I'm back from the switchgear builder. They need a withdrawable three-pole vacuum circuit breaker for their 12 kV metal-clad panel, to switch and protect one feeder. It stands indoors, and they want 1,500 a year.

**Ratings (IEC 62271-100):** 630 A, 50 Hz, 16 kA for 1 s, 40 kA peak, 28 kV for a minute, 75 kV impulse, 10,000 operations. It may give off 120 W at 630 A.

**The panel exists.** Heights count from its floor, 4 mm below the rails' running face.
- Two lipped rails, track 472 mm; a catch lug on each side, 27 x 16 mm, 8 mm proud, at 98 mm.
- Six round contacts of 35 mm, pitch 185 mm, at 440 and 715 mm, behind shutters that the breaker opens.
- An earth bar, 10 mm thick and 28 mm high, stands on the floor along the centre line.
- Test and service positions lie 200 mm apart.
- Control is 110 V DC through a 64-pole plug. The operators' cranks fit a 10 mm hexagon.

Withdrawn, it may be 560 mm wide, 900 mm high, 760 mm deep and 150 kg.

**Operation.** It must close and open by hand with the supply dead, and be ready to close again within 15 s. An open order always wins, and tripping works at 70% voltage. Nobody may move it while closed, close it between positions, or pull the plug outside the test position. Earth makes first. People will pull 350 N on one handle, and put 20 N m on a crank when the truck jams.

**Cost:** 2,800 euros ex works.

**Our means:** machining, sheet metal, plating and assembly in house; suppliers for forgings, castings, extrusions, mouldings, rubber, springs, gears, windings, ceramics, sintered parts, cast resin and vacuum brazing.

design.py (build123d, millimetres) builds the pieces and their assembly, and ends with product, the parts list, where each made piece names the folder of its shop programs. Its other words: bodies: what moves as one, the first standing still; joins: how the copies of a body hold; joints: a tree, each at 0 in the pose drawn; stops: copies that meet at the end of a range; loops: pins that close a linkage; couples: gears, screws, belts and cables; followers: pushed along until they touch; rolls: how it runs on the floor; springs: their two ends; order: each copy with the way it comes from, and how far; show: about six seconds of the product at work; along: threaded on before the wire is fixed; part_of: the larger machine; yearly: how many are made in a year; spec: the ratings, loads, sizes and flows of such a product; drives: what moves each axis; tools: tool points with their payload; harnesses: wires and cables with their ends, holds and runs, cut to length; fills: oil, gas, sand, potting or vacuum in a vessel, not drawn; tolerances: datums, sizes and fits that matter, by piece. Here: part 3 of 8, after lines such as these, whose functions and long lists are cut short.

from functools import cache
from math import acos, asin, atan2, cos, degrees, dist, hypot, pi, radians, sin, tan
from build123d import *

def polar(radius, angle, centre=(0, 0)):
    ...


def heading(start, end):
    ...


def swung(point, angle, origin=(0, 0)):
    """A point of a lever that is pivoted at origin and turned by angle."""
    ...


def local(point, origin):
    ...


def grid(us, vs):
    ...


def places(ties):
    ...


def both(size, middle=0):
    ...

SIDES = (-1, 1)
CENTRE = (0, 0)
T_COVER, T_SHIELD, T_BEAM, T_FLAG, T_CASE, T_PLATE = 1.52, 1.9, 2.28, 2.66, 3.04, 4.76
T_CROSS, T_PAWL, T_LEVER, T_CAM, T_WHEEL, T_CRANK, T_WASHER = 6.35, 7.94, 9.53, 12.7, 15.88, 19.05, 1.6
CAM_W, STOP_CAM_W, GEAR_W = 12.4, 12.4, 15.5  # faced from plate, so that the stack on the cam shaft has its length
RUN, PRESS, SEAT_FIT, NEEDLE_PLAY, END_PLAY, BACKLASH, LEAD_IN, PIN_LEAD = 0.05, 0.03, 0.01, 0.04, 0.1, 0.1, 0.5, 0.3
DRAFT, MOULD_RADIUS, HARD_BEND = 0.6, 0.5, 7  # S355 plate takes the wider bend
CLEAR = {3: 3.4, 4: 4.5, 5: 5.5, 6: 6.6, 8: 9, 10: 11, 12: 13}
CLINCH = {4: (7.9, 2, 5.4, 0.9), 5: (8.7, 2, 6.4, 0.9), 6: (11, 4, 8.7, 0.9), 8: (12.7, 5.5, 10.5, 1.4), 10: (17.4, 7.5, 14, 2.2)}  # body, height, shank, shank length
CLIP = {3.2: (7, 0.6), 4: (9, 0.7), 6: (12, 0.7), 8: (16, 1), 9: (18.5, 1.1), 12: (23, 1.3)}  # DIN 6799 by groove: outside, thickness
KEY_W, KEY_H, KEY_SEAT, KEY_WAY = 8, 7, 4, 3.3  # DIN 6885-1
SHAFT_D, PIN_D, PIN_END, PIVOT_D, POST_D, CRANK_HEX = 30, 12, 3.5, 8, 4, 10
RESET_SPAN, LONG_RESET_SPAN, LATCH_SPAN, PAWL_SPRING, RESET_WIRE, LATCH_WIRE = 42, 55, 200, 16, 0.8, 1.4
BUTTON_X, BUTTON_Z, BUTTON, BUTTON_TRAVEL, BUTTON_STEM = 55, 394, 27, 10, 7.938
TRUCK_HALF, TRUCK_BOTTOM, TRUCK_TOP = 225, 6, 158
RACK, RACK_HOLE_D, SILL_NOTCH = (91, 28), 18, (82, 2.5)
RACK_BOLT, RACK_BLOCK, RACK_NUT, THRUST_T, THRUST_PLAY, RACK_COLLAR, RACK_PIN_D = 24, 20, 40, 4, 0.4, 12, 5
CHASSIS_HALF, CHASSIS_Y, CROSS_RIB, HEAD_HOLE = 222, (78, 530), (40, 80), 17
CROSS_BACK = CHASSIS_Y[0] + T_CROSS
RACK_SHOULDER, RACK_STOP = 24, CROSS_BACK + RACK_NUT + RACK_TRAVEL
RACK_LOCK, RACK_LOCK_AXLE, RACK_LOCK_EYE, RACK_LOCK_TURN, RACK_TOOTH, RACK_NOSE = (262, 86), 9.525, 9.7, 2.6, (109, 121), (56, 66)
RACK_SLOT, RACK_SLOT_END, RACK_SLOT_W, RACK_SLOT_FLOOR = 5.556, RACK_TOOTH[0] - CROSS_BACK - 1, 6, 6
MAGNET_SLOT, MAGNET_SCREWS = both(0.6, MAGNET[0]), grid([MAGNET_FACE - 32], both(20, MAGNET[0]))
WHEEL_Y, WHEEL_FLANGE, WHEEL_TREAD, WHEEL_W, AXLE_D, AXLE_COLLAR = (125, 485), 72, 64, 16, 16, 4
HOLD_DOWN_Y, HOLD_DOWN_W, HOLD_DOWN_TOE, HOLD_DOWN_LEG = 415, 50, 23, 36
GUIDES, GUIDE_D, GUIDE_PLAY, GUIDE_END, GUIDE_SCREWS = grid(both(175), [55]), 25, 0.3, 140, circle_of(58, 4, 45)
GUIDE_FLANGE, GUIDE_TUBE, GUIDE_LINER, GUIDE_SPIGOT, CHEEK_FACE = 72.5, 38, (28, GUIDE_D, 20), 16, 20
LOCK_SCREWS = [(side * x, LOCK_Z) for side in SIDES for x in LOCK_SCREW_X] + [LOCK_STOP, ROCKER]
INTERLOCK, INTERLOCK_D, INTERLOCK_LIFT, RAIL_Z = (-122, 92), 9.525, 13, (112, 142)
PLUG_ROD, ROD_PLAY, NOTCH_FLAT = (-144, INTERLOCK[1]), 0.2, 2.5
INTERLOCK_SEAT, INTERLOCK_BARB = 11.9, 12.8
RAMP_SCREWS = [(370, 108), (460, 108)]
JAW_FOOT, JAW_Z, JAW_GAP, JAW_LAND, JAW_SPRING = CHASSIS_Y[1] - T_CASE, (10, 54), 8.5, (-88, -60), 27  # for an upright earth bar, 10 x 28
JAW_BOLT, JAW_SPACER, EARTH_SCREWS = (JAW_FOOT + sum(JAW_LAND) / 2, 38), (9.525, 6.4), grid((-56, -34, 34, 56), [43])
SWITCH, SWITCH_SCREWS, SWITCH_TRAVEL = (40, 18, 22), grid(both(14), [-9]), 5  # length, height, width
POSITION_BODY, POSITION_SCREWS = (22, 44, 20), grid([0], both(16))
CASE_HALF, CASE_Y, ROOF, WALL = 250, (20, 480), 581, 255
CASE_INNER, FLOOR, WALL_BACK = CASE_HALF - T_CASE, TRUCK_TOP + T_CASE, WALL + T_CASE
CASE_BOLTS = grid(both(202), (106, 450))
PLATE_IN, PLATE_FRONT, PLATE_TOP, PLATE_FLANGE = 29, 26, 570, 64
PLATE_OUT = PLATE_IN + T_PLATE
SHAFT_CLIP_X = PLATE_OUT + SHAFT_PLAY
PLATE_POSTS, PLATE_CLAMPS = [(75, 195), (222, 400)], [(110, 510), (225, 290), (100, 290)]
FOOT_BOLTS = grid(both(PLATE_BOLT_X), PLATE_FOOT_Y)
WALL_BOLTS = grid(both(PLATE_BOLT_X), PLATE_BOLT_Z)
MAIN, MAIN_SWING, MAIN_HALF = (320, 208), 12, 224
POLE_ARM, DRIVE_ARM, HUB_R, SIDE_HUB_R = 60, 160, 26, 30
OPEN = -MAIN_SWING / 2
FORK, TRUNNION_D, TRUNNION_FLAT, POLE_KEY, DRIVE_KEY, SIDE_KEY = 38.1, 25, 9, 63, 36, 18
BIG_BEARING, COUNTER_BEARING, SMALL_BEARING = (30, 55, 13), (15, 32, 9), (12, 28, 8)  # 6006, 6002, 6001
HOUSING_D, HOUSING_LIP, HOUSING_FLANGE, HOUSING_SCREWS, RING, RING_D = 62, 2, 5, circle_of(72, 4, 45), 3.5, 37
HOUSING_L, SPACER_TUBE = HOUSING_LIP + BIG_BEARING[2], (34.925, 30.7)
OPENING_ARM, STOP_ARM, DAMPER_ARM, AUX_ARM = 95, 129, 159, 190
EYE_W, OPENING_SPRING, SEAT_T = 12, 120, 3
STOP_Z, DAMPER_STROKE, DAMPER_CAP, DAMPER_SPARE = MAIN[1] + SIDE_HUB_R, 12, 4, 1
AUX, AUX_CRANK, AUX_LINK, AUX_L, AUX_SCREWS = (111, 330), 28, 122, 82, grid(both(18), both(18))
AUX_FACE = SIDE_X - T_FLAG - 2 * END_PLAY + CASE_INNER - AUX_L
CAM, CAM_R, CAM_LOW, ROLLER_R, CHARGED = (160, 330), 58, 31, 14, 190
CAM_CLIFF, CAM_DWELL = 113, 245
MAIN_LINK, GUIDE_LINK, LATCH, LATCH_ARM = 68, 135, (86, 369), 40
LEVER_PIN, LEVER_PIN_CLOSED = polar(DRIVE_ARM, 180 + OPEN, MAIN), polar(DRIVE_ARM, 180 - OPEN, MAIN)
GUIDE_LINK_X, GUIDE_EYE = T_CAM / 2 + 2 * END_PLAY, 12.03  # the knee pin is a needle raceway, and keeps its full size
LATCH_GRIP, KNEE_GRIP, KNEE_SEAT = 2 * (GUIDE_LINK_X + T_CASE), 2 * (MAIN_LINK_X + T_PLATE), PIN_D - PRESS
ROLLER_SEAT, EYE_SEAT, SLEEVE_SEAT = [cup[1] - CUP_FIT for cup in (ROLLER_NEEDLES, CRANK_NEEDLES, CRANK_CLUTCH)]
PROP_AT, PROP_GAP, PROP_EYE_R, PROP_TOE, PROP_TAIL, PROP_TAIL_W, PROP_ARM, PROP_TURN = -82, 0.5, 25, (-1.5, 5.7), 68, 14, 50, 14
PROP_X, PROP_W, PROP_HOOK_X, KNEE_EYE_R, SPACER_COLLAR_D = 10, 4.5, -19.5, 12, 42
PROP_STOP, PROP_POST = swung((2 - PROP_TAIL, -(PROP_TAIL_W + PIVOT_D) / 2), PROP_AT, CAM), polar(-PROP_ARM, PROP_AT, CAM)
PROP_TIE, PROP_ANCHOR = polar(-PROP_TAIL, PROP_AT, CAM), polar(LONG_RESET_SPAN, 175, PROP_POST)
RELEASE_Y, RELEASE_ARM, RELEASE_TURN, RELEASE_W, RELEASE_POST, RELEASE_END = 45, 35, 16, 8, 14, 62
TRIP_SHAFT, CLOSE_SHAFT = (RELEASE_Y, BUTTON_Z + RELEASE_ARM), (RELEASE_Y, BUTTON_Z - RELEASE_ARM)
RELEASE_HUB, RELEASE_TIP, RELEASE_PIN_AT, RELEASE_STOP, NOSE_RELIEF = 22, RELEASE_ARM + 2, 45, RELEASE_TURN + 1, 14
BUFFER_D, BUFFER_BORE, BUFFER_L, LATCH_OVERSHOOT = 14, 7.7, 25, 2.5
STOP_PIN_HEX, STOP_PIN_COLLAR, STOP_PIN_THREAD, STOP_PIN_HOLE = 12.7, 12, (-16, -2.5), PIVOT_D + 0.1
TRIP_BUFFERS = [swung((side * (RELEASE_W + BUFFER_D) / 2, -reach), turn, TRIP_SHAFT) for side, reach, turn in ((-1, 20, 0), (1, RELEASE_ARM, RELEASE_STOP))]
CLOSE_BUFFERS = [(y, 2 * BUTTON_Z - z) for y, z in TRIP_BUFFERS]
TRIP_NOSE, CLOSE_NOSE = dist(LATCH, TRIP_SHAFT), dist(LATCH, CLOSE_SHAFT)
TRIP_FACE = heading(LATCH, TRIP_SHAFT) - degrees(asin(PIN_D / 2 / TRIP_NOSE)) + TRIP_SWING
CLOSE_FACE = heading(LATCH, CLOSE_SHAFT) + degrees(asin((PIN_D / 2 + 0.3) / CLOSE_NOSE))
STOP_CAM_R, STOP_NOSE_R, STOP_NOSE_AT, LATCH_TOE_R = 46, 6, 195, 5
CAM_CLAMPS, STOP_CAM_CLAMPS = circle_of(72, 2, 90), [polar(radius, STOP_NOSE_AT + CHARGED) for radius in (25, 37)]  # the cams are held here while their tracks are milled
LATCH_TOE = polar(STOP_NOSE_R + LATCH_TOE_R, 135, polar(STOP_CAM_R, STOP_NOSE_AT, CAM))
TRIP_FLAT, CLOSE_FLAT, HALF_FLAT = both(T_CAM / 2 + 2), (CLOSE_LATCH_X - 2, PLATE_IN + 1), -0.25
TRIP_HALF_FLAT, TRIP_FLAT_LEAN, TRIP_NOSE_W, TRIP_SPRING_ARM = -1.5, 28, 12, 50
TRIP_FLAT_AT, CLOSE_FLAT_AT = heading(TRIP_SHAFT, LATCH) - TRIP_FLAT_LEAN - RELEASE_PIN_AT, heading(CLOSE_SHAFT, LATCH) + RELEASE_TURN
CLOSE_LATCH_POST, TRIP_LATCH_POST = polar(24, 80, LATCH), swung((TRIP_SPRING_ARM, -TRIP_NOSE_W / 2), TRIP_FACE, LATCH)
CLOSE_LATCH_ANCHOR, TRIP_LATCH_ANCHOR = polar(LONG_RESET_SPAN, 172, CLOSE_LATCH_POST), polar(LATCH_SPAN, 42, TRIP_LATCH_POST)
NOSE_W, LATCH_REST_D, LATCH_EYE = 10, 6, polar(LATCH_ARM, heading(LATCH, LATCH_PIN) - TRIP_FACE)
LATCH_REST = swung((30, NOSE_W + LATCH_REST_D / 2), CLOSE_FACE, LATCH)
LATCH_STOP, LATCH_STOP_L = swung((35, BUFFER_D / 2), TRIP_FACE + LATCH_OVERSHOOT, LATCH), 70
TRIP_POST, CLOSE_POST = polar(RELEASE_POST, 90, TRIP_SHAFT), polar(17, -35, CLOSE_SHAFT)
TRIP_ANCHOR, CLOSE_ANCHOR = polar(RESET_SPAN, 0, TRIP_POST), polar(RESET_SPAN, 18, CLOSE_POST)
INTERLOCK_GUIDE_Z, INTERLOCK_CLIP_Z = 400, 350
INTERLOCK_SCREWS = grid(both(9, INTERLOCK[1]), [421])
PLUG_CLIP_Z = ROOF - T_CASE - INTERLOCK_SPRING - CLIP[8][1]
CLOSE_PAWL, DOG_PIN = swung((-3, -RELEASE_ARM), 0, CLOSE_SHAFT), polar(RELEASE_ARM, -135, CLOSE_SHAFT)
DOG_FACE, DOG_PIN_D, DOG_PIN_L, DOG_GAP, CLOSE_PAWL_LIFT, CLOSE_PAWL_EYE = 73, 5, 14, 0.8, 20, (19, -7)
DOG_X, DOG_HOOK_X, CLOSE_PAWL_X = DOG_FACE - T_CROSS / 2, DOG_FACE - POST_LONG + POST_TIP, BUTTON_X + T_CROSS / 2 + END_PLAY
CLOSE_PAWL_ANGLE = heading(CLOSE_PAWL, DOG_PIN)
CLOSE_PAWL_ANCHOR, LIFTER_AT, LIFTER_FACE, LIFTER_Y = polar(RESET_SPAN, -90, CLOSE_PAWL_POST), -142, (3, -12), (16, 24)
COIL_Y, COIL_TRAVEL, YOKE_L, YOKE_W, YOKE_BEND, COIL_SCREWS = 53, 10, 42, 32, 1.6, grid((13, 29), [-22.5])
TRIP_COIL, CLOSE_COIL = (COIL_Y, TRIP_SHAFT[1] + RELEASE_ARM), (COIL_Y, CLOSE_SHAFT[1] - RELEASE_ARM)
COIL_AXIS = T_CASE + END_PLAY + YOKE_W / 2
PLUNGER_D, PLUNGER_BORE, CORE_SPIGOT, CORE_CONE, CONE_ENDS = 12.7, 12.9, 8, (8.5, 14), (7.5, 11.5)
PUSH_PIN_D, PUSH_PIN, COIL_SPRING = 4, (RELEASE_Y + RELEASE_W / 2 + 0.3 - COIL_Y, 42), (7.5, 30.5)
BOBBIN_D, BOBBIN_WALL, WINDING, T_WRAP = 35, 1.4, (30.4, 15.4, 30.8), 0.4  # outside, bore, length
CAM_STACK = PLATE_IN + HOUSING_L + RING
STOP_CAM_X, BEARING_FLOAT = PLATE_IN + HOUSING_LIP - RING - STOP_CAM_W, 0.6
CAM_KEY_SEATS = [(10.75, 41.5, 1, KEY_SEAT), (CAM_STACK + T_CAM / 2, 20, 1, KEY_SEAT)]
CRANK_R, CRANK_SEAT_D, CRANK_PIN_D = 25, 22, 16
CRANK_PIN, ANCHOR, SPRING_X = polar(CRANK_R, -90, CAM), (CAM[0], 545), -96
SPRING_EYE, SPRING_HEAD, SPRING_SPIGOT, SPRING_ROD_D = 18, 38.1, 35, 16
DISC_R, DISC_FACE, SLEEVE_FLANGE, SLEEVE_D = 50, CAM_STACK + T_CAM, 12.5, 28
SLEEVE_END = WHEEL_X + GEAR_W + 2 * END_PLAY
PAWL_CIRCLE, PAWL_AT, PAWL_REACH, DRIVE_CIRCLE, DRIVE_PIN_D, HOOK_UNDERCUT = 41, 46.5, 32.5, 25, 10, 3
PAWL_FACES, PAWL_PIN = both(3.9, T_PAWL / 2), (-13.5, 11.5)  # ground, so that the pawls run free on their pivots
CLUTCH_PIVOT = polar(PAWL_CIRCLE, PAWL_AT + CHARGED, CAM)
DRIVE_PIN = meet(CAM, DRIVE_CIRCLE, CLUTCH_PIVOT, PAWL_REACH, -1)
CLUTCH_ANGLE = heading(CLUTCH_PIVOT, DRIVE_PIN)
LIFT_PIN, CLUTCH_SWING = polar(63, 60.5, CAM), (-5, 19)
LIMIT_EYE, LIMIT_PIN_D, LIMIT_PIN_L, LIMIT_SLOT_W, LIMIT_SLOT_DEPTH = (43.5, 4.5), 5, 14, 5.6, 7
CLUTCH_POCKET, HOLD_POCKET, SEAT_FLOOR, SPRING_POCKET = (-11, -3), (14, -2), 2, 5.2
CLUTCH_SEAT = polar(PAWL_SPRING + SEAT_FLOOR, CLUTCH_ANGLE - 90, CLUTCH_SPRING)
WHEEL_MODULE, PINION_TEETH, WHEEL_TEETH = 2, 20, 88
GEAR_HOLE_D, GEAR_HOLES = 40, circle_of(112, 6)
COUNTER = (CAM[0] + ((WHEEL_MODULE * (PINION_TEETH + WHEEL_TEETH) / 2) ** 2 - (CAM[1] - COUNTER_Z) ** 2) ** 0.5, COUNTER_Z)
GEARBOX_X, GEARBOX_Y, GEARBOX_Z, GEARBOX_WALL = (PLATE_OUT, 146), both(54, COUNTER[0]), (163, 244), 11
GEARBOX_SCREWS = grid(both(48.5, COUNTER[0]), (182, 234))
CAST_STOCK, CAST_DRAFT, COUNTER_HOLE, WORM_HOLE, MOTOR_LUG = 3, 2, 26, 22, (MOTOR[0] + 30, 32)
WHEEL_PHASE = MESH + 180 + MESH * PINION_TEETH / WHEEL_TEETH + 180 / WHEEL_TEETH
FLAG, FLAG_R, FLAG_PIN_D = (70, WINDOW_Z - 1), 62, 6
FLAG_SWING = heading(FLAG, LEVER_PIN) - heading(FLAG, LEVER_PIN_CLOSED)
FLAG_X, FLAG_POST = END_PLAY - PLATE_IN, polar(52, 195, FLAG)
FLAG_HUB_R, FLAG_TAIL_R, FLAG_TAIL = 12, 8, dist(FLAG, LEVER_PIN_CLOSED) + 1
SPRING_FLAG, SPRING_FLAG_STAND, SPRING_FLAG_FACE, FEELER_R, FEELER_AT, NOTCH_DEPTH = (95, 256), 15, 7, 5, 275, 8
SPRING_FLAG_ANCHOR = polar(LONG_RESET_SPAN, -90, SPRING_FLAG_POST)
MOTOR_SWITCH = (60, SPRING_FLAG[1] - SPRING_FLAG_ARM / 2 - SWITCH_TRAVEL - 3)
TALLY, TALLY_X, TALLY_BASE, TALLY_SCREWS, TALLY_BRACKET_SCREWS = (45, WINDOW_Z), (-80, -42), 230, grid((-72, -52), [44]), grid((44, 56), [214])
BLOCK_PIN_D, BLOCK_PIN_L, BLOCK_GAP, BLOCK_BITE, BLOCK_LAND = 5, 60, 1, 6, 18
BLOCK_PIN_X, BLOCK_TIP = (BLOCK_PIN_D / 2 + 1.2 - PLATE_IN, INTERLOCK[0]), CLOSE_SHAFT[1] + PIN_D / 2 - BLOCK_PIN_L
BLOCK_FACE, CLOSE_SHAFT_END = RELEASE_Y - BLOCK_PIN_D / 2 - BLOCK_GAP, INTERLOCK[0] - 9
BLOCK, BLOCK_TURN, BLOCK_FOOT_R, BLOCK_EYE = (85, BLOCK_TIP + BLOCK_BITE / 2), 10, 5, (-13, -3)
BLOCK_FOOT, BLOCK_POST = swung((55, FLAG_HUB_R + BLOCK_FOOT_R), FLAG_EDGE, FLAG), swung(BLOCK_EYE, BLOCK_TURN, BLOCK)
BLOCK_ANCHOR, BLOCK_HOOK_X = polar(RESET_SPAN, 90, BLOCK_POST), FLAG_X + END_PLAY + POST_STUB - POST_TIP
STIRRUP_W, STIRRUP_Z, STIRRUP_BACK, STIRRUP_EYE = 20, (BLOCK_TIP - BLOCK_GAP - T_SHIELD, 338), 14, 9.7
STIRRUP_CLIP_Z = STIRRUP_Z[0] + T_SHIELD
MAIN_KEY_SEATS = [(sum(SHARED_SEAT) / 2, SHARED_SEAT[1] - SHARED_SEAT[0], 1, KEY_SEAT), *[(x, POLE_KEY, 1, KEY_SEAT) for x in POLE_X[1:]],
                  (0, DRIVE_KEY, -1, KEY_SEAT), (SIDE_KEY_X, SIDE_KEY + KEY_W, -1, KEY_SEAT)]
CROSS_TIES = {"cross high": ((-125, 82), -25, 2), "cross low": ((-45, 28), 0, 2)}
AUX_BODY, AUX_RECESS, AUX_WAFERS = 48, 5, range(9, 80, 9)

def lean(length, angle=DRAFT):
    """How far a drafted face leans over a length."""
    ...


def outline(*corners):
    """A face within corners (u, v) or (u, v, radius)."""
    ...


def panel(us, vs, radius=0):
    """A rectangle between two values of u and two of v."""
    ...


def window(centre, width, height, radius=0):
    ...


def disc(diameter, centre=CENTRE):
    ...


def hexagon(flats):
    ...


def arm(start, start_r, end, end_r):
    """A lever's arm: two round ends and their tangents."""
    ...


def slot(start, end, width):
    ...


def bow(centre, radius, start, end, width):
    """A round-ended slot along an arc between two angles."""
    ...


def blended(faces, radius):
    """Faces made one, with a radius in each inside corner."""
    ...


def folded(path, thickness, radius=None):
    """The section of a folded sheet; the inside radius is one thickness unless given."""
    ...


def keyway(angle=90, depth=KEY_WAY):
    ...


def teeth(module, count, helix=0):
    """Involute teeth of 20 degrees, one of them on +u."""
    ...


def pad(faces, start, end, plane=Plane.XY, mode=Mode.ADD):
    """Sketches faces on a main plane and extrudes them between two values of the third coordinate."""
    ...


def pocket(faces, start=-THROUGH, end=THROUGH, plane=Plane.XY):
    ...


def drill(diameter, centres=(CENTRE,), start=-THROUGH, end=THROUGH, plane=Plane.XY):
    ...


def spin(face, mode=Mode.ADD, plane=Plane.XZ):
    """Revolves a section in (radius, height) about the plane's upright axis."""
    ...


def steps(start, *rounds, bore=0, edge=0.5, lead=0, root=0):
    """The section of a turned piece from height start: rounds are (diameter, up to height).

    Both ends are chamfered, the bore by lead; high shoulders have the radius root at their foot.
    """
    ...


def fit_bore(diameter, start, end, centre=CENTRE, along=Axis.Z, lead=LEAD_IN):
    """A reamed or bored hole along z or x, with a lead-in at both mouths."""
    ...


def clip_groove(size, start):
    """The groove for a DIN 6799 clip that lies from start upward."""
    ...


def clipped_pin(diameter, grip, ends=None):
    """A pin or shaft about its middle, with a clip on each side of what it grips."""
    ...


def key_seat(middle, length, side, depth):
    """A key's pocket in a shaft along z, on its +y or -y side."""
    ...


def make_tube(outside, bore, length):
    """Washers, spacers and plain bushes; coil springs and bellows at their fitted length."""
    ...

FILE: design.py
def cross_plate_outline(bottom):
    half, top = CHASSIS_HALF - T_CASE, TRUCK_TOP - T_CASE
    return outline((-half, bottom, 3), (half, bottom, 3), (half, top - 5), (half - 5, top), (5 - half, top), (-half, top - 5))


def make_front_cross_plate():
    with BuildPart() as plate:
        pad(cross_plate_outline(TRUCK_BOTTOM), 0, T_CROSS)
        pocket([window((x, sum(RAIL_Z) / 2), T_PLATE + 2, RAIL_Z[1] - RAIL_Z[0] + 1) for x, _ in (INTERLOCK, PLUG_ROD)])
        pocket(panel((-75, 50), (45, 132), 12))
        drill(3, places(CROSS_TIES))
        drill(10, LOCK_SCREWS)
        drill(GUIDE_TUBE + 2, GUIDES)
        drill(CLEAR[8], [swung(at, 0, guide) for guide in GUIDES for at in GUIDE_SCREWS])
        drill(RACK_SHOULDER + 2, [RACK])
        pocket(panel(both(RACK_SLOT / 2, RACK[0]), (RACK_NOSE[0] - 10, RACK_NOSE[1] + 4)))  # guides the racking lock's nose
        drill(6, grid(both(RACK_BOLT, RACK[0]), [RACK[1]]))
    return plate.part


def make_cross_rib():
    """Carries the nut's thrust into the chassis: 8.4 kN, if the truck jams and the crank is forced."""
    half, (left, right) = CHASSIS_HALF - T_CASE, CROSS_RIB
    with BuildPart() as rib:
        pad(outline((-half, CROSS_BACK), (half, CROSS_BACK), (half, CROSS_BACK + right), (-half, CROSS_BACK + left)), 0, T_PLATE)
        chamfer(rib.edges().filter_by(Axis.Z).group_by(Axis.Y)[0], 4)  # clears the cross plate's welds
        drill(HEAD_HOLE, CASE_BOLTS)  # for their key
        drill(4, MAGNET_SCREWS)
    return rib.part


def make_rear_cross_plate():
    with BuildPart() as plate:
        pad(cross_plate_outline(TRUCK_BOTTOM + 24), 0, T_CASE)
        pocket([window((side * 115, 92), 140, 70, 12) for side in SIDES])
        drill(CLINCH[8][2], EARTH_SCREWS)
    return plate.part


@cache
def make_wheel():
    with BuildPart() as wheel:
        spin(steps(0, (WHEEL_FLANGE, 4), (WHEEL_TREAD, WHEEL_W), bore=AXLE_D + 2, edge=1, lead=LEAD_IN))
    return wheel.part


@cache
def make_wheel_axle():
    groove = AXLE_COLLAR + WHEEL_W + 2 * END_PLAY
    with BuildPart() as axle:
        spin(steps(0.5 - T_CASE, (AXLE_D - RUN, groove + 4)))
        pad(hexagon(25.4), 0, AXLE_COLLAR)
        drill(10, end=14)
        clip_groove(12, groove)
    return axle.part


@cache
def make_shutter_ramp():
    with BuildPart() as ramp:
        pad(outline((340, 95, 3), (CHASSIS_Y[1] - 5, 95, 3), (CHASSIS_Y[1] - 5, 103, 3), (430, 150, 20), (340, 150, 3)), 0, T_PAWL)
        drill(6, RAMP_SCREWS)
    return ramp.part


@cache
def make_hold_down():
    """Its toe runs under the lip of the panel's rail, and keeps the rear wheels down as the tulips engage, with 1.1 kN at most."""
    with BuildPart() as hook:
        pad(folded([(HOLD_DOWN_TOE, 0), CENTRE, (0, -HOLD_DOWN_LEG)], T_PLATE), *both(HOLD_DOWN_W / 2), Plane.XZ)
    return hook.part


def make_right_earth_jaw():
    """A steel spring presses the two jaws on the panel's earth bar, and a fault current draws them together; y = 0 is the rear cross plate's face."""
    (front, rear), land, root = JAW_LAND, JAW_GAP / 2, 14
    with BuildPart() as jaw:
        pad(folded([(EARTH_SCREWS[-1][0] + 12, 0), (root, 0), (root, -24), (land, rear), (land, front), (land + 5, front - 16)], T_CASE), *JAW_Z)
        drill(CLEAR[8], EARTH_SCREWS, plane=Plane.XZ)
        drill(CLEAR[6], [(JAW_BOLT[0] - JAW_FOOT, JAW_BOLT[1])], plane=Plane.YZ)
    return jaw.part


def make_left_earth_jaw():
    right = make_right_earth_jaw()
    with BuildPart() as jaw:
        mirror(right, Plane.YZ)
    return jaw.part


@cache
def make_position_switch():
    with BuildPart() as switch:
        pad(window(CENTRE, *POSITION_BODY[:2], 2), 0, POSITION_BODY[2])
        drill(8, start=5)
        drill(4, POSITION_SCREWS, end=10)
    return switch.part


@cache
def make_switch_plunger():
    """z = 0 is its tip."""
    with BuildPart() as plunger:
        spin(outline((0, -16), (3.95, -16), (3.95, 0, 3.9), (0, 0)))
    return plunger.part


# ---------------------------------------------------------------- main shaft


def flanged_housing(fit, play=0):
    """z = 0 is the inner face of its plate."""
    outside = BIG_BEARING[1]
    with BuildPart() as housing:
        spin(steps(0, (HOUSING_D - RUN, T_PLATE), (HOUSING_D + 22, T_PLATE + HOUSING_FLANGE), (HOUSING_D, HOUSING_L), bore=outside - 6))
        drill(outside - fit, start=HOUSING_LIP - play)
        drill(CLEAR[5], HOUSING_SCREWS)
    return housing.part


@cache
def make_bearing_housing():
    return flanged_housing(SEAT_FIT)


def make_floating_housing():
    """The cam shaft's right bearing slides in it, clear of the lip, so that the end screw loads neither bearing."""
    return flanged_housing(0, BEARING_FLOAT)


def make_main_shaft():
    with BuildPart() as shaft:
        spin(steps(-MAIN_HALF, (SHAFT_D, MAIN_HALF), edge=1))
        for seat in MAIN_KEY_SEATS:
            key_seat(*seat)
    return shaft.part


@cache
def make_key(length, round_ends=True):
    """DIN 6885, form A or B."""
    with BuildPart() as key:
        with BuildSketch():
            SlotOverall(length, KEY_W) if round_ends else Rectangle(length, KEY_W)
        extrude(amount=KEY_H)
    return key.part


@cache
def make_pole_lever():
    with BuildPart() as lever:
        pad(arm(CENTRE, HUB_R, (POLE_ARM, 0), 20), 0, T_CAM)
        fit_bore(SHAFT_D, 0, T_CAM)
        pocket([keyway(), slot((POLE_ARM - 0.3, 0), (POLE_ARM + 0.7, 0), TRUNNION_D)])
        drill(6, [(0, T_CAM / 2)], -HUB_R, 0, Plane.YZ)
    return lever.part


def make_drive_lever():
    with BuildPart() as lever:
        pad(arm(CENTRE, HUB_R - 2, (DRIVE_ARM, 0), 13), *both(T_CRANK / 2))
        pad(disc(2 * HUB_R), *both(FORK / 2))
        fit_bore(SHAFT_D, *both(FORK / 2))
        pocket([keyway(90), keyway(-90)])
        fit_bore(PIN_D, *both(T_CRANK / 2), (DRIVE_ARM, 0))
    return lever.part


def make_side_lever():
    """Its upper flank lies level under the stop and the damper when open."""
    with BuildPart() as lever:
        pad(arm(CENTRE, SIDE_HUB_R, (AUX_ARM, 0), SIDE_HUB_R + AUX_ARM * sin(radians(OPEN))), 0, T_CRANK)
        fit_bore(SHAFT_D, 0, T_CRANK)
        pocket([keyway(90), keyway(-90)])
        drill(8, [(OPENING_ARM, 0)])
        drill(6, [(AUX_ARM, 0)])
    return lever.part


def trunnion_section():
    return steps(-FORK / 2 - T_CAM, (TRUNNION_D - RUN, FORK / 2 + T_CAM), edge=1)


@cache
def make_trunnion():
    with BuildPart() as trunnion:
        spin(trunnion_section())
        pocket([panel(both(TRUNNION_D), (side * TRUNNION_FLAT, side * TRUNNION_D)) for side in SIDES], *both(FORK / 2 - 0.5))
        drill(12.2, plane=Plane.XZ)
    return trunnion.part


@cache
def spring_cap(outside, spigot, bore):
    with BuildPart() as cap:
        spin(steps(0, (outside, SEAT_T), (spigot, SEAT_T + 5), bore=bore))
    return cap.part


def make_opening_rod():
    """DIN 444, M10 x 190."""
    with BuildPart() as rod:
        pad(disc(20), *both(EYE_W / 2), Plane.YZ)
        spin(steps(0, (10, 190)))
        drill(10, plane=Plane.YZ)
    return rod.part


def make_damper_body():
    with BuildPart() as body:
        spin(steps(0, (20, 75), edge=1))
        drill(6, end=30)
    return body.part


def make_damper_rod():
    with BuildPart() as rod:
        spin(outline((0, 0), (8, 0, 2), (8, DAMPER_CAP), (2.98, DAMPER_CAP), (2.98, 32), (0, 32)))
    return rod.part


def make_auxiliary_switch():
    """Eight wafers, each with one make and one break contact."""
    with BuildPart() as switch:
        pad(window(CENTRE, AUX_BODY, AUX_BODY, 4), 0, AUX_L)
        pocket([window((u, z), 2 * AUX_RECESS, 6) for u in both(AUX_BODY / 2) for z in AUX_WAFERS], *both(16), Plane.XZ)
        drill(8, start=AUX_L - 30)
        drill(4, AUX_SCREWS, end=12)
    return switch.part


def make_auxiliary_rotor():
    with BuildPart() as rotor:
        pad(disc(8 - RUN), -29.9, AUX_FACE)
        pad(arm(CENTRE, 9, (AUX_CRANK, 0), 7), AUX_FACE - 9, AUX_FACE)
        drill(6, [(AUX_CRANK, 0)])
    return rotor.part


def link(length, eye, shank, hole, thickness, lead=0):
    ends = [CENTRE, (length, 0)]
    with BuildPart() as bar:
        pad([slot(*ends, shank), *[disc(eye, end) for end in ends]], 0, thickness)
        for end in ends:
            fit_bore(hole, 0, thickness, end, lead=lead)
    return bar.part


def make_auxiliary_link():
    return link(AUX_LINK, 18, 12, PIVOT_D + 0.2, T_FLAG)


# ---------------------------------------------------------------- mechanism


def side_plate(side, stop_pins, coil):
    """What both side plates have in common."""
    inner, toe, foot, heel = side * PLATE_IN, side * PLATE_FLANGE, FLOOR + 2 * T_PLATE, WALL - 2 * T_PLATE
    with BuildPart() as plate:
        pad(outline((PLATE_FRONT, foot + 2), (heel, foot + 2), (heel, PLATE_TOP), (CAM[0] - 30, PLATE_TOP, 10), (PLATE_FRONT, 485, 10)), inner, side * PLATE_OUT, Plane.YZ)
        pad(folded([(inner, foot + 10), (inner, FLOOR), (toe, FLOOR)][::side], T_PLATE), PLATE_FRONT, GEARBOX_Y[0] - 8, Plane.XZ)
        pad(folded([(toe, WALL), (inner, WALL), (inner, heel - 10)][::side], T_PLATE), foot + 2, PLATE_TOP)
        drill(CLINCH[8][2], FOOT_BOLTS)
        drill(CLINCH[8][2], WALL_BOLTS, plane=Plane.XZ)
        drill(HOUSING_D, [CAM], plane=Plane.YZ)
        drill(5, [swung(at, 0, CAM) for at in HOUSING_SCREWS], plane=Plane.YZ)
        for at in (LATCH, TRIP_SHAFT, CLOSE_SHAFT, *PLATE_POSTS):
            fit_bore(PIN_D, *sorted((inner, side * PLATE_OUT)), at, Axis.X, PIN_LEAD)
        drill(PIVOT_D, [LATCH_STOP, PROP_STOP], plane=Plane.YZ)
        drill(STOP_PIN_HOLE, stop_pins, plane=Plane.YZ)
        drill(CRANK_SEAT_D, [ANCHOR], plane=Plane.YZ)
        drill(4, [swung((u, side * v), 0, coil) for u, v in COIL_SCREWS], plane=Plane.YZ)
        pocket(window((190, 485), 70, 60, 12), plane=Plane.YZ)  # to hook the trip latch's spring
        drill(CLEAR[6], PLATE_CLAMPS, plane=Plane.YZ)  # it is held here while its seats are bored
    return plate.part


def make_right_side_plate():
    blank = side_plate(1, [*CLOSE_BUFFERS, LIFT_PIN], CLOSE_COIL)
    with BuildPart() as plate:
        add(blank)
        drill(POST_D, [CLOSE_ANCHOR, CLOSE_PAWL_ANCHOR, CLOSE_LATCH_ANCHOR, SPRING_FLAG_ANCHOR], plane=Plane.YZ)
        drill(LATCH_REST_D, [LATCH_REST], plane=Plane.YZ)
        drill(6, [SPRING_FLAG], plane=Plane.YZ)
        drill(4, [swung(at, 0, MOTOR_SWITCH) for at in SWITCH_SCREWS], plane=Plane.YZ)
        drill(CLEAR[6], GEARBOX_SCREWS, plane=Plane.YZ)
        drill(COUNTER_HOLE, [COUNTER], plane=Plane.YZ)
    return plate.part


def make_left_side_plate():
    blank = side_plate(-1, TRIP_BUFFERS, TRIP_COIL)
    with BuildPart() as plate:
        add(blank)
        drill(POST_D, [TRIP_ANCHOR, TRIP_LATCH_ANCHOR, BLOCK_ANCHOR, PROP_ANCHOR], plane=Plane.YZ)
        drill(6, [FLAG, BLOCK], plane=Plane.YZ)
        drill(20, [LEVER_PIN], plane=Plane.YZ)  # the lever pin goes in here
        drill(4, TALLY_BRACKET_SCREWS + INTERLOCK_SCREWS, plane=Plane.YZ)
    return plate.part


@cache
def make_plate_post():
    """Its spigots set the side plates in line."""
    with BuildPart() as post:
        spin(steps(0.5 - PLATE_OUT, (PIN_D - 0.02, -PLATE_IN), (19.05, PLATE_IN), (PIN_D - 0.02, PLATE_OUT - 0.5)))
        for side in SIDES:
            drill(8, start=side * (PLATE_OUT - 20), end=side * PLATE_OUT)
    return post.part


@cache
def make_stop_pin():
    """The lifting pin and the buffer pins. A lock nut draws the hexagon against the side plate; z = 0 is that shoulder."""
    with BuildPart() as pin:
        spin(steps(STOP_PIN_THREAD[0], (PIVOT_D, STOP_PIN_COLLAR + BUFFER_L)))
        pad(hexagon(STOP_PIN_HEX), 0, STOP_PIN_COLLAR)
    return pin.part

def make_cam_shaft():
    with BuildPart() as shaft:
        spin(steps(-CAM_STACK - T_CRANK, (CRANK_SEAT_D, -CAM_STACK), (SHAFT_D, DISC_FACE - 0.3), (CRANK_SEAT_D, SLEEVE_END - 0.5)))
        for seat in CAM_KEY_SEATS:
            key_seat(*seat)
        drill(8, [(0, -CAM_STACK - T_CRANK / 2)], plane=Plane.YZ)
        drill(8, start=SLEEVE_END - 20)
    return shaft.part


@cache
def make_prop_latch():
    """Closing leaves some 30 J, with which the cam shaft swings to and fro until it rests at dead centre.

    Whenever the cam's dwell has left the roller, the main link's eye bears on this toe. On tripping, the eye slides off it to the rear.
    """
    reach, (offset, radius), tail = CAM_R + ROLLER_R - KNEE_EYE_R - PROP_GAP, PROP_TOE, (-PROP_TAIL, 0)
    with BuildPart() as latch:
        pad(blended([arm(CENTRE, PROP_EYE_R, (reach, offset), radius), slot(CENTRE, tail, PROP_TAIL_W)], 5), 0, PROP_W)
        pocket(panel((reach, 2 * reach), both(PROP_EYE_R)))
        fillet(latch.edges().filter_by(Axis.Z).group_by(Axis.X)[-1], 1)
        drill(RING_D)
        drill(CLEAR[6], [tail])
        drill(POST_D, [(-PROP_ARM, 0)])
    return latch.part


def make_cam():
    """An eccentric rise, then a dwell on which the roller stays while the spring is recharged."""
    crest, cliff, foot = polar(CAM_R, CAM_DWELL), polar(CAM_R, CAM_CLIFF), polar(CAM_LOW, CAM_CLIFF)
    with BuildPart() as cam:
        with BuildSketch() as profile:
            with BuildLine():
                ThreePointArc(crest, (CAM_R, 0), cliff)
                Line(cliff, foot)
                TangentArc(crest, foot, tangent=polar(1, CAM_DWELL - 90))
            make_face()
            fillet(profile.vertices().sort_by_distance((*cliff, 0))[0], 1.5)
            fillet(profile.vertices().sort_by_distance((*foot, 0))[0], 5)
        extrude(amount=CAM_W / 2, both=True)
        fit_bore(SHAFT_D, *both(CAM_W / 2))
        pocket(keyway())
        drill(CLEAR[6], CAM_CLAMPS)
    return cam.part


def make_stop_cam():
    with BuildPart() as cam:
        pad(arm(CENTRE, 24, polar(STOP_CAM_R, STOP_NOSE_AT + CHARGED), STOP_NOSE_R), 0, STOP_CAM_W)
        fit_bore(SHAFT_D, 0, STOP_CAM_W)
        pocket(keyway())
        drill(CLEAR[5], STOP_CAM_CLAMPS)
    return cam.part


def make_spring_crank():
    with BuildPart() as crank:
        pad([disc(42), arm(CENTRE, 19, (CRANK_R, 0), 15)], 0, T_CRANK)
        fit_bore(CRANK_SEAT_D, 0, T_CRANK)
        fit_bore(CRANK_PIN_D, 0, T_CRANK, (CRANK_R, 0))
        drill(8, [(0, T_CRANK / 2)], plane=Plane.XZ)
    return crank.part


def relieved(diameter, tip, shoulder):
    """The corners of a ground journal, from its chamfered tip to its DIN 509 E relief."""
    radius, way = diameter / 2, 1 if tip > shoulder else -1
    return [(0, tip), (radius - LEAD_IN, tip), (radius, tip - way * LEAD_IN), (radius, shoulder + way * 2.5), (radius - 0.3, shoulder + way * 1.6), (radius - 0.3, shoulder, 0.8)]


def make_crank_pin():
    """z counts leftward from the middle of the mechanism."""
    (start, end), foot, face = both(SPRING_EYE / 2 + END_PLAY, -SPRING_X), CAM_STACK + 0.5, CAM_STACK + T_CRANK
    with BuildPart() as pin:
        spin(outline(*relieved(CRANK_PIN_D + PRESS, foot, face), (12, face), (12, start), *relieved(CRANK_PIN_D, end + 4, start)[::-1]))
        clip_groove(12, end)
    return pin.part


def make_spring_anchor():
    start, end = both(SPRING_EYE / 2 + END_PLAY, -SPRING_X)
    with BuildPart() as anchor:
        spin(steps(-PLATE_OUT - 1, (CRANK_SEAT_D - RUN, END_PLAY - PLATE_IN), (28, PLATE_IN - END_PLAY), (CRANK_SEAT_D - RUN, start), (CRANK_PIN_D - RUN, end + 4)))
        chamfer(anchor.edges().filter_by_position(Axis.Z, *both(0.01, start)).sort_by(SortBy.LENGTH)[-1], 1)
        clip_groove(12, end)
    return anchor.part


def spring_guide(diameter, length, bore):
    """An eye with a shoulder and a spigot for the closing spring's seat."""
    crown = -bore / 2 - 7
    with BuildPart() as guide:
        spin(outline((0, crown), (SPRING_HEAD / 2, crown, 12), (SPRING_HEAD / 2, SPRING_EYE), (SPRING_SPIGOT / 2, SPRING_EYE), (SPRING_SPIGOT / 2, SPRING_EYE + 14),
                     (diameter / 2, SPRING_EYE + 14), (diameter / 2, length, 1), (0, length)))
        for side in SIDES:
            pocket(panel((side * SPRING_EYE / 2, side * SPRING_HEAD), both(SPRING_HEAD)), end=SPRING_EYE - 4)
        fit_bore(bore, *both(SPRING_EYE / 2), along=Axis.X)
    return guide.part


def make_spring_rod():
    return spring_guide(SPRING_ROD_D - 0.2, 150, EYE_SEAT)


def make_spring_sleeve():
    blank = spring_guide(SPRING_SPIGOT - 2, 140, CRANK_PIN_D)
    with BuildPart() as sleeve:
        add(blank)
        drill(SPRING_ROD_D, start=36)
        drill(4, [(0, 40)], 0, plane=Plane.YZ)  # vent
    return sleeve.part


def limit_slot():
    """Closing flings the clutch pawl outward; its limit pin meets the end of this slot while its tip is still 8 inside the lifting pin."""
    reach, rest = hypot(*LIMIT_EYE), CLUTCH_ANGLE + heading(CENTRE, LIMIT_EYE)
    play = degrees((LIMIT_SLOT_W - LIMIT_PIN_D) / 2 / reach)
    return bow(local(CLUTCH_PIVOT, CAM), reach, rest + CLUTCH_SWING[0], rest + CLUTCH_SWING[1] - play, LIMIT_SLOT_W)


def make_clutch_disc():
    """The spring flag's feeler falls into the notch when the spring is charged."""
    notch, floor = FEELER_AT + CHARGED, DISC_R - NOTCH_DEPTH
    with BuildPart() as plate:
        pad(disc(2 * DISC_R), 0, T_CAM)
        pocket(outline(polar(DISC_R + 5, notch - 13), (*polar(floor, notch - 9), 4), (*polar(floor, notch + 8), 4), polar(DISC_R + 5, notch + 36), polar(2 * DISC_R, notch)))
        fit_bore(SHAFT_D, 0, T_CAM)
        pocket(keyway())
        drill(PIVOT_D, [local(CLUTCH_PIVOT, CAM)])
        drill(5, [local(CLUTCH_SEAT, CAM)])
        pocket(limit_slot(), T_CAM - LIMIT_SLOT_DEPTH)
    return plate.part


def spring_pocket(x, floor):
    """A blind hole in a pawl's lower edge, with the drill's point."""
    radius, mouth = SPRING_POCKET / 2, floor - PAWL_SPRING
    spin(outline((0, mouth), (radius, mouth), (radius, floor), (0, floor + lean(radius, 31))), Mode.SUBTRACT, Plane((x, 0, T_PAWL / 2)))


def make_clutch_pawl():
    """The wheel's pin pulls on the undercut hook, whose ramp rides over it when the shaft runs ahead; the lifting pin catches the tail."""
    throat, bite = DRIVE_PIN_D / 2, PAWL_REACH + DRIVE_PIN_D / 2 + RUN
    hook = [(bite + lean(throat, HOOK_UNDERCUT), throat, 1.5), (bite - lean(3, HOOK_UNDERCUT), -3), (bite + 4, -3, 4), (bite + 17, 6, 2), (bite + 4, 13, 12)]
    with BuildPart() as pawl:
        pad([arm(CENTRE, 8, (-21, 0), 3), outline((3, -7), (22, throat, 4), *hook, (16, 13, 8), (-2, 7))], *PAWL_FACES)
        drill(PIVOT_D)
        drill(LIMIT_PIN_D, [LIMIT_EYE])
        spring_pocket(*CLUTCH_POCKET)
    return pawl.part


@cache
def make_pawl_spring_seat():
    with BuildPart() as seat:
        spin(steps(-8, (5 + PRESS, 0), (9.525, T_PAWL + 1)))
        drill(SPRING_POCKET, [(0, T_PAWL / 2 + END_PLAY)], SEAT_FLOOR, plane=Plane.XZ)
    return seat.part


def make_gear_sleeve():
    with BuildPart() as sleeve:
        spin(steps(0, (38.1, SLEEVE_FLANGE), (SLEEVE_D - RUN, SLEEVE_END - DISC_FACE), bore=CRANK_SEAT_D, lead=LEAD_IN))
    return sleeve.part


def make_charging_gear():
    with BuildPart() as wheel:
        pad(teeth(WHEEL_MODULE, WHEEL_TEETH), 0, GEAR_W)
        fit_bore(SLEEVE_D, 0, GEAR_W)
        drill(DRIVE_PIN_D, [swung(local(DRIVE_PIN, CAM), -WHEEL_PHASE)])
        drill(GEAR_HOLE_D, GEAR_HOLES)
    return wheel.part


@cache
def make_main_link():
    """The knee pin is pressed into its wider end, whose rim bears on the prop latch."""
    knee = (MAIN_LINK, 0)
    with BuildPart() as bar:
        pad(arm(CENTRE, 10.5, knee, KNEE_EYE_R), 0, T_PLATE)
        fit_bore(PIN_D, 0, T_PLATE, lead=PIN_LEAD)
        fit_bore(KNEE_SEAT, 0, T_PLATE, knee, lead=PIN_LEAD)
    return bar.part


@cache
def make_guide_link():
    return link(GUIDE_LINK, 22, 14, GUIDE_EYE, T_CASE, PIN_LEAD)


def make_cam_roller():
    with BuildPart() as roller:
        spin(steps(0, (2 * ROLLER_R, T_CAM), bore=ROLLER_SEAT, lead=PIN_LEAD))
    return roller.part


def make_knee_pin():
    return clipped_pin(PIN_D, KNEE_GRIP)


def make_latch_pin():
    return clipped_pin(PIN_D - RUN, LATCH_GRIP)


def make_lever_pin():
    """Its tail works the position flag."""
    blank, end = clipped_pin(PIN_D - RUN, KNEE_GRIP), -KNEE_GRIP / 2 - PIN_END
    with BuildPart() as pin:
        add(blank)
        spin(steps(0.5 - PLATE_IN, (FLAG_PIN_D, end), (8.5, 0), root=0.6))
    return pin.part


def make_trip_latch():
    """The face that rests on the half shaft lies along +x."""
    nose = outline(CENTRE, (0, -TRIP_NOSE_W), (TRIP_NOSE - lean(TRIP_NOSE_W, NOSE_RELIEF), -TRIP_NOSE_W, 2), (TRIP_NOSE, 0))
    with BuildPart() as latch:
        pad(blended([arm(CENTRE, 13, LATCH_EYE, 11), nose], 3), *both(T_CAM / 2))
        for at in (CENTRE, LATCH_EYE):
            fit_bore(PIN_D, *both(T_CAM / 2), at)
        drill(POST_D, [swung(local(TRIP_LATCH_POST, LATCH), -TRIP_FACE)])
    return latch.part


def make_close_latch():
    elbow, post = polar(32, -80), local(CLOSE_LATCH_POST, LATCH)
    with BuildPart() as latch:
        pad(blended([arm(CENTRE, 12, post, 5), arm(CENTRE, 10, elbow, 6), arm(elbow, 6, local(LATCH_TOE, LATCH), LATCH_TOE_R),
                     Rot(Z=CLOSE_FACE) * outline(CENTRE, (CLOSE_NOSE, 0), (CLOSE_NOSE - lean(NOSE_W, NOSE_RELIEF), NOSE_W, 2), (0, NOSE_W))], 2), 0, T_LEVER)
        fit_bore(PIN_D, 0, T_LEVER)
        drill(POST_D, [post])
    return latch.part


def plate_shaft(left, right):
    return clipped_pin(PIN_D - RUN, 2 * (SHAFT_CLIP_X - END_PLAY), (left, right))


def make_latch_axle():
    return plate_shaft(*both(SHAFT_CLIP_X + PIN_END))


def half_round(angle, floor=HALF_FLAT):
    """What is cut from a half shaft, so that the latch passes once the shaft is turned."""
    return Rot(Z=angle) * panel((floor, PIN_D), both(PIN_D))


def make_trip_shaft():
    """Its flat lies so far behind the axis that the resetting latch's nose meets only the flat's edge, and turns the shaft aside by it."""
    blank = plate_shaft(-RELEASE_END, SHAFT_CLIP_X + PIN_END)
    with BuildPart() as shaft:
        add(blank)
        pocket(half_round(TRIP_FLAT_AT, TRIP_HALF_FLAT), *TRIP_FLAT)
        drill(3, [(0, -BUTTON_X)], plane=Plane.YZ)
    return shaft.part


def close_shaft_blank():
    """The close lever turns on it between two clips."""
    blank, (left, right) = plate_shaft(CLOSE_SHAFT_END, DOG_FACE + 2), both(T_CROSS / 2 + 2 * END_PLAY, BUTTON_X)
    with BuildPart() as shaft:
        add(blank)
        clip_groove(9, left - CLIP[9][1] - 0.05)
        clip_groove(9, right)
    return shaft.part


def make_close_shaft():
    blank = close_shaft_blank()
    with BuildPart() as shaft:
        add(blank)
        pocket(half_round(CLOSE_FLAT_AT), *CLOSE_FLAT)
        drill(3, [(0, DOG_X)], plane=Plane.YZ)
        drill(BLOCK_PIN_D, grid([0], BLOCK_PIN_X), plane=Plane.XZ)
    return shaft.part


def release_lever(boss, diameter, hole):
    """The button pushes one arm, the coil the other."""
    with BuildPart() as lever:
        pad([disc(RELEASE_HUB), slot(*grid([0], both(RELEASE_TIP)), RELEASE_W), disc(diameter, boss)], *both(T_CROSS / 2))
        drill(hole, [boss])
    return lever.part


def make_close_lever():
    blank = release_lever(local(CLOSE_PAWL, CLOSE_SHAFT), 13, 6)
    with BuildPart() as lever:
        add(blank)
        drill(PIN_D)
    return lever.part


def make_close_pawl():
    """Its lip lies on the dog's pin, and its nose pushes it. Once lifted, it can't fall behind the pin again until button and coil have let the close lever back."""
    shaft, half = swung(local(CLOSE_SHAFT, CLOSE_PAWL), -CLOSE_PAWL_ANGLE), DOG_PIN_D / 2
    nose = dist(CLOSE_PAWL, DOG_PIN) - half - DOG_GAP
    lip = outline((0, -7), (16, -12.5, 6), (37, -14, 2), (37, half), (0, half)) & disc(2 * (RELEASE_ARM - half), shaft)
    with BuildPart() as pawl:
        pad([disc(15), outline((0, -7), (nose, -7), (nose, half, 0.5), (0, 7)), lip], *PAWL_FACES)
        drill(PIVOT_D)
        drill(POST_D, [CLOSE_PAWL_EYE])
    return pawl.part


def make_close_dog():
    """Pinned to the close shaft; its upright arm swings between the buffers."""
    pin, post = local(DOG_PIN, CLOSE_SHAFT), local(CLOSE_POST, CLOSE_SHAFT)
    with BuildPart() as dog:
        pad(blended([disc(RELEASE_HUB), slot(CENTRE, (0, RELEASE_TIP), RELEASE_W), arm(CENTRE, 8, pin, 5.5), slot(CENTRE, post, 10)], 1), *both(T_CROSS / 2))
        drill(PIN_D)
        drill(DOG_PIN_D, [pin])
        drill(POST_D, [post])
        drill(3, plane=Plane.YZ)
    return dog.part


def make_trip_lever():
    """The interlock rod lifts its folded arm."""
    blank, back = release_lever((0, RELEASE_POST), 10, POST_D), INTERLOCK[1] - RELEASE_Y - 1 + T_CROSS
    with BuildPart() as lever:
        add(blank)
        pad(folded([(back, INTERLOCK[0] + BUTTON_X - 7), (back, T_CROSS / 2), (0, T_CROSS / 2)], T_CROSS, 9), *both(RELEASE_W / 2), Plane.XZ)
        drill(PIN_D)
        with BuildSketch(Plane((0, 0, 0), z_dir=polar(1, RELEASE_PIN_AT))):
            Circle(1.5)
        extrude(amount=PIN_D, both=True, mode=Mode.SUBTRACT)
    return lever.part


@cache
def make_coil_yoke():
    """Its back lies on the side plate, which carries a share of the flux."""
    half, axis, (first, ear), (last, _) = YOKE_W / 2, (0, COIL_AXIS), *COIL_SCREWS
    top = COIL_AXIS + half
    with BuildPart() as yoke:
        pad(folded([(0, top), CENTRE, (YOKE_L, 0), (YOKE_L, top)], T_CASE, YOKE_BEND), *both(half), Plane.XZ)
        fillet(yoke.edges().filter_by(Axis.X).group_by(Axis.Z)[-1], 8)
        pad(panel((first - 5, last + 5), (ear - 5.5, 0), 3), 0, T_CASE)
        drill(CLEAR[4], COIL_SCREWS)
        drill(CORE_SPIGOT, [axis], plane=Plane.YZ)
        drill(CLEAR[12], [axis], YOKE_L / 2, plane=Plane.YZ)
    return yoke.part


@cache
def make_coil_bobbin():
    """About its middle. The plunger runs in its waist, and a flat on the yoke's back keeps it from turning."""
    end, barrel, rim, inner = YOKE_L / 2 - T_CASE - RUN, WINDING[1] / 2, BOBBIN_D / 2, WINDING[2] / 2
    outer, taper = inner + BOBBIN_WALL, lean(rim - barrel, 1.2)
    half = [(PLUNGER_BORE / 2 + lean(end), end), (barrel, end), (barrel, outer, MOULD_RADIUS), (rim, outer - taper), (rim, inner + taper), (barrel, inner, MOULD_RADIUS)]
    with BuildPart() as bobbin:
        spin(outline((PLUNGER_BORE / 2, 0), *half, *[(radius, -z, *blend) for radius, z, *blend in half[::-1]]))
        pad(window(CENTRE, 2 * BOBBIN_D, YOKE_W), *both(end), mode=Mode.INTERSECT)
    return bobbin.part


@cache
def make_coil_winding():
    """28 ohms: 3.9 A at 110 V."""
    outside, bore, length = WINDING
    with BuildPart() as winding:
        spin(outline((bore / 2, 0, MOULD_RADIUS), (outside / 2, 0), (outside / 2, length), (bore / 2, length, MOULD_RADIUS)))
    return winding.part


def make_coil_wrap():
    return make_tube(WINDING[0] + 2 * T_WRAP, WINDING[0], WINDING[2])


def pole_face(gap):
    """The cone of core and plunger, from its tip outward; it gives force at the start of the stroke."""
    (tip, foot), (floor, rim) = CONE_ENDS, CORE_CONE
    return (tip / 2, floor + gap), (foot / 2, rim + gap), (PLUNGER_D / 2, rim + gap)


@cache
def make_coil_core():
    spigot = CORE_SPIGOT / 2 + PRESS
    with BuildPart() as core:
        spin(outline(CENTRE, (0, CORE_CONE[0]), *pole_face(0), (PLUNGER_D / 2, T_CASE), (spigot, T_CASE), (spigot, 0.3), (spigot - 0.3, 0)))
        drill(PUSH_PIN_D + 0.2)
        drill(CONE_ENDS[0], start=COIL_SPRING[0])
    return core.part


@cache
def make_coil_plunger():
    tail, radius = YOKE_L + COIL_TRAVEL, PLUNGER_D / 2
    with BuildPart() as plunger:
        spin(outline((0, CORE_CONE[0] + COIL_TRAVEL), *pole_face(COIL_TRAVEL), (radius, tail - LEAD_IN), (radius - LEAD_IN, tail), (0, tail)))
        drill(6, end=COIL_SPRING[1])
        drill(PUSH_PIN_D - PRESS, end=PUSH_PIN[1])
        drill(PUSH_PIN_D - 0.2, end=PUSH_PIN[1] + 1)
    return plunger.part


@cache
def make_coil_pin():
    """Brass, so that it carries no flux."""
    (tip, end), radius = PUSH_PIN, PUSH_PIN_D / 2
    with BuildPart() as pin:
        spin(outline((0, tip), (radius, tip, 1), (radius, end - 0.4), (radius - 0.4, end), (0, end)))
        clip_groove(3.2, -CLIP[3.2][1])
    return pin.part


def feeler_rod(top, *clips):
    """Its round foot rides on a rail of the front beam; z counts from the floor."""
    radius, foot = (INTERLOCK_D - ROD_PLAY) / 2, RAIL_Z[1] - INTERLOCK_LIFT
    with BuildPart() as rod:
        spin(outline((0, foot), (radius, foot, radius - 0.1), (radius, top - 0.5), (radius - 0.5, top), (0, top)))
        for z in clips:
            clip_groove(8, z)
    return rod.part


def make_interlock_rod():
    """From 2.5 off the test or service position its stirrup bars the close shaft; from 10 it also holds the trip shaft turned."""
    return feeler_rod(TRIP_SHAFT[1] - RELEASE_W / 2 - 0.2, STIRRUP_CLIP_Z, INTERLOCK_CLIP_Z)


def make_plug_rod():
    """Outside the test position it stands up through the roof in the way of the control plug's locking lever, so that the plug can't be pulled."""
    return feeler_rod(ROOF, PLUG_CLIP_Z)


def make_stirrup():
    """About the interlock rod, which lifts it through a spring. The blocking pin swings in its upper leg, and is caught by the window in the lower one."""
    (under, top), face, pin = STIRRUP_Z, BLOCK_FACE - INTERLOCK[1], RELEASE_Y - INTERLOCK[1]
    with BuildPart() as stirrup:
        pad(folded([(face - BLOCK_LAND, under), (STIRRUP_BACK, under), (STIRRUP_BACK, top), (pin - 19, top)], T_SHIELD), *both(STIRRUP_W / 2), Plane.YZ)
        drill(STIRRUP_EYE)
        pocket(slot((0, pin - 12), (0, pin + 2), BLOCK_PIN_D + 0.6), top - T_SHIELD)
        pocket(panel(both(BLOCK_PIN_D / 2 + 1.5), (face, pin + BLOCK_PIN_D), 0.5), end=under + T_SHIELD)
    return stirrup.part


def make_close_block():
    """A spring lifts its hook in front of the blocking pin once the contacts are closed; the pin pulls in line with its pivot.

    Until the close shaft has swung back, its land waits under the pin's end. On opening, the position flag lifts its foot and draws the hook away.
    """
    face, (throat, land), foot = BLOCK_FACE - BLOCK[0], both(BLOCK_BITE / 2), swung(local(BLOCK_FOOT, BLOCK), -BLOCK_TURN)
    with BuildPart() as hook:
        pad([arm(CENTRE, 10, foot, BLOCK_FOOT_R),
             outline((0, 6), (-18, 6, 5), (face + 14, throat, 5), (face, throat, 0.5), (face, land), (face - BLOCK_LAND, land, 2), (face - BLOCK_LAND, throat, 3),
                     (face - 6, throat - 8, 5), (0, throat - 8))], 0, T_PLATE)
        drill(PIVOT_D + 0.2)
        drill(POST_D, [BLOCK_EYE])
    return hook.part


def make_interlock_bracket():
    with BuildPart() as bracket:
        pad(folded([(INTERLOCK[0] - 14, INTERLOCK_GUIDE_Z), (-PLATE_OUT, INTERLOCK_GUIDE_Z), (-PLATE_OUT, INTERLOCK_GUIDE_Z + 30)], T_CASE), *both(16, INTERLOCK[1]), Plane.XZ)
        drill(INTERLOCK_SEAT, [INTERLOCK])
        drill(CLEAR[4], INTERLOCK_SCREWS, plane=Plane.YZ)
    return bracket.part


def make_position_flag():
    """Level bar: open; upright bar: closed."""
    tail = heading(FLAG, LEVER_PIN) - FLAG_SWING / 2
    with BuildPart() as flag:
        pad([arm(CENTRE, FLAG_HUB_R, polar(FLAG_TAIL, tail), FLAG_TAIL_R), outline((0, -10), (0, 10), (20 - FLAG_R, 20), (20 - FLAG_R, -20))], 0, T_FLAG)
        pad(folded([(-FLAG_R, PLATE_IN + 14), (-FLAG_R, 0), (20 - FLAG_R, 0)], T_FLAG), *both(20), Plane.XZ)
        pocket(slot(polar(dist(FLAG, LEVER_PIN) - 1, tail), polar(FLAG_TAIL + 10, tail), FLAG_PIN_D + 0.2))
        pocket([window((9.5, -FLAG_X), 6, 19), window((-9, -FLAG_X), 15, 6)], plane=Plane.YZ)
        drill(PIVOT_D + 0.2)
        drill(POST_D, [swung(local(FLAG_POST, FLAG), -FLAG_SWING / 2)])
    return flag.part
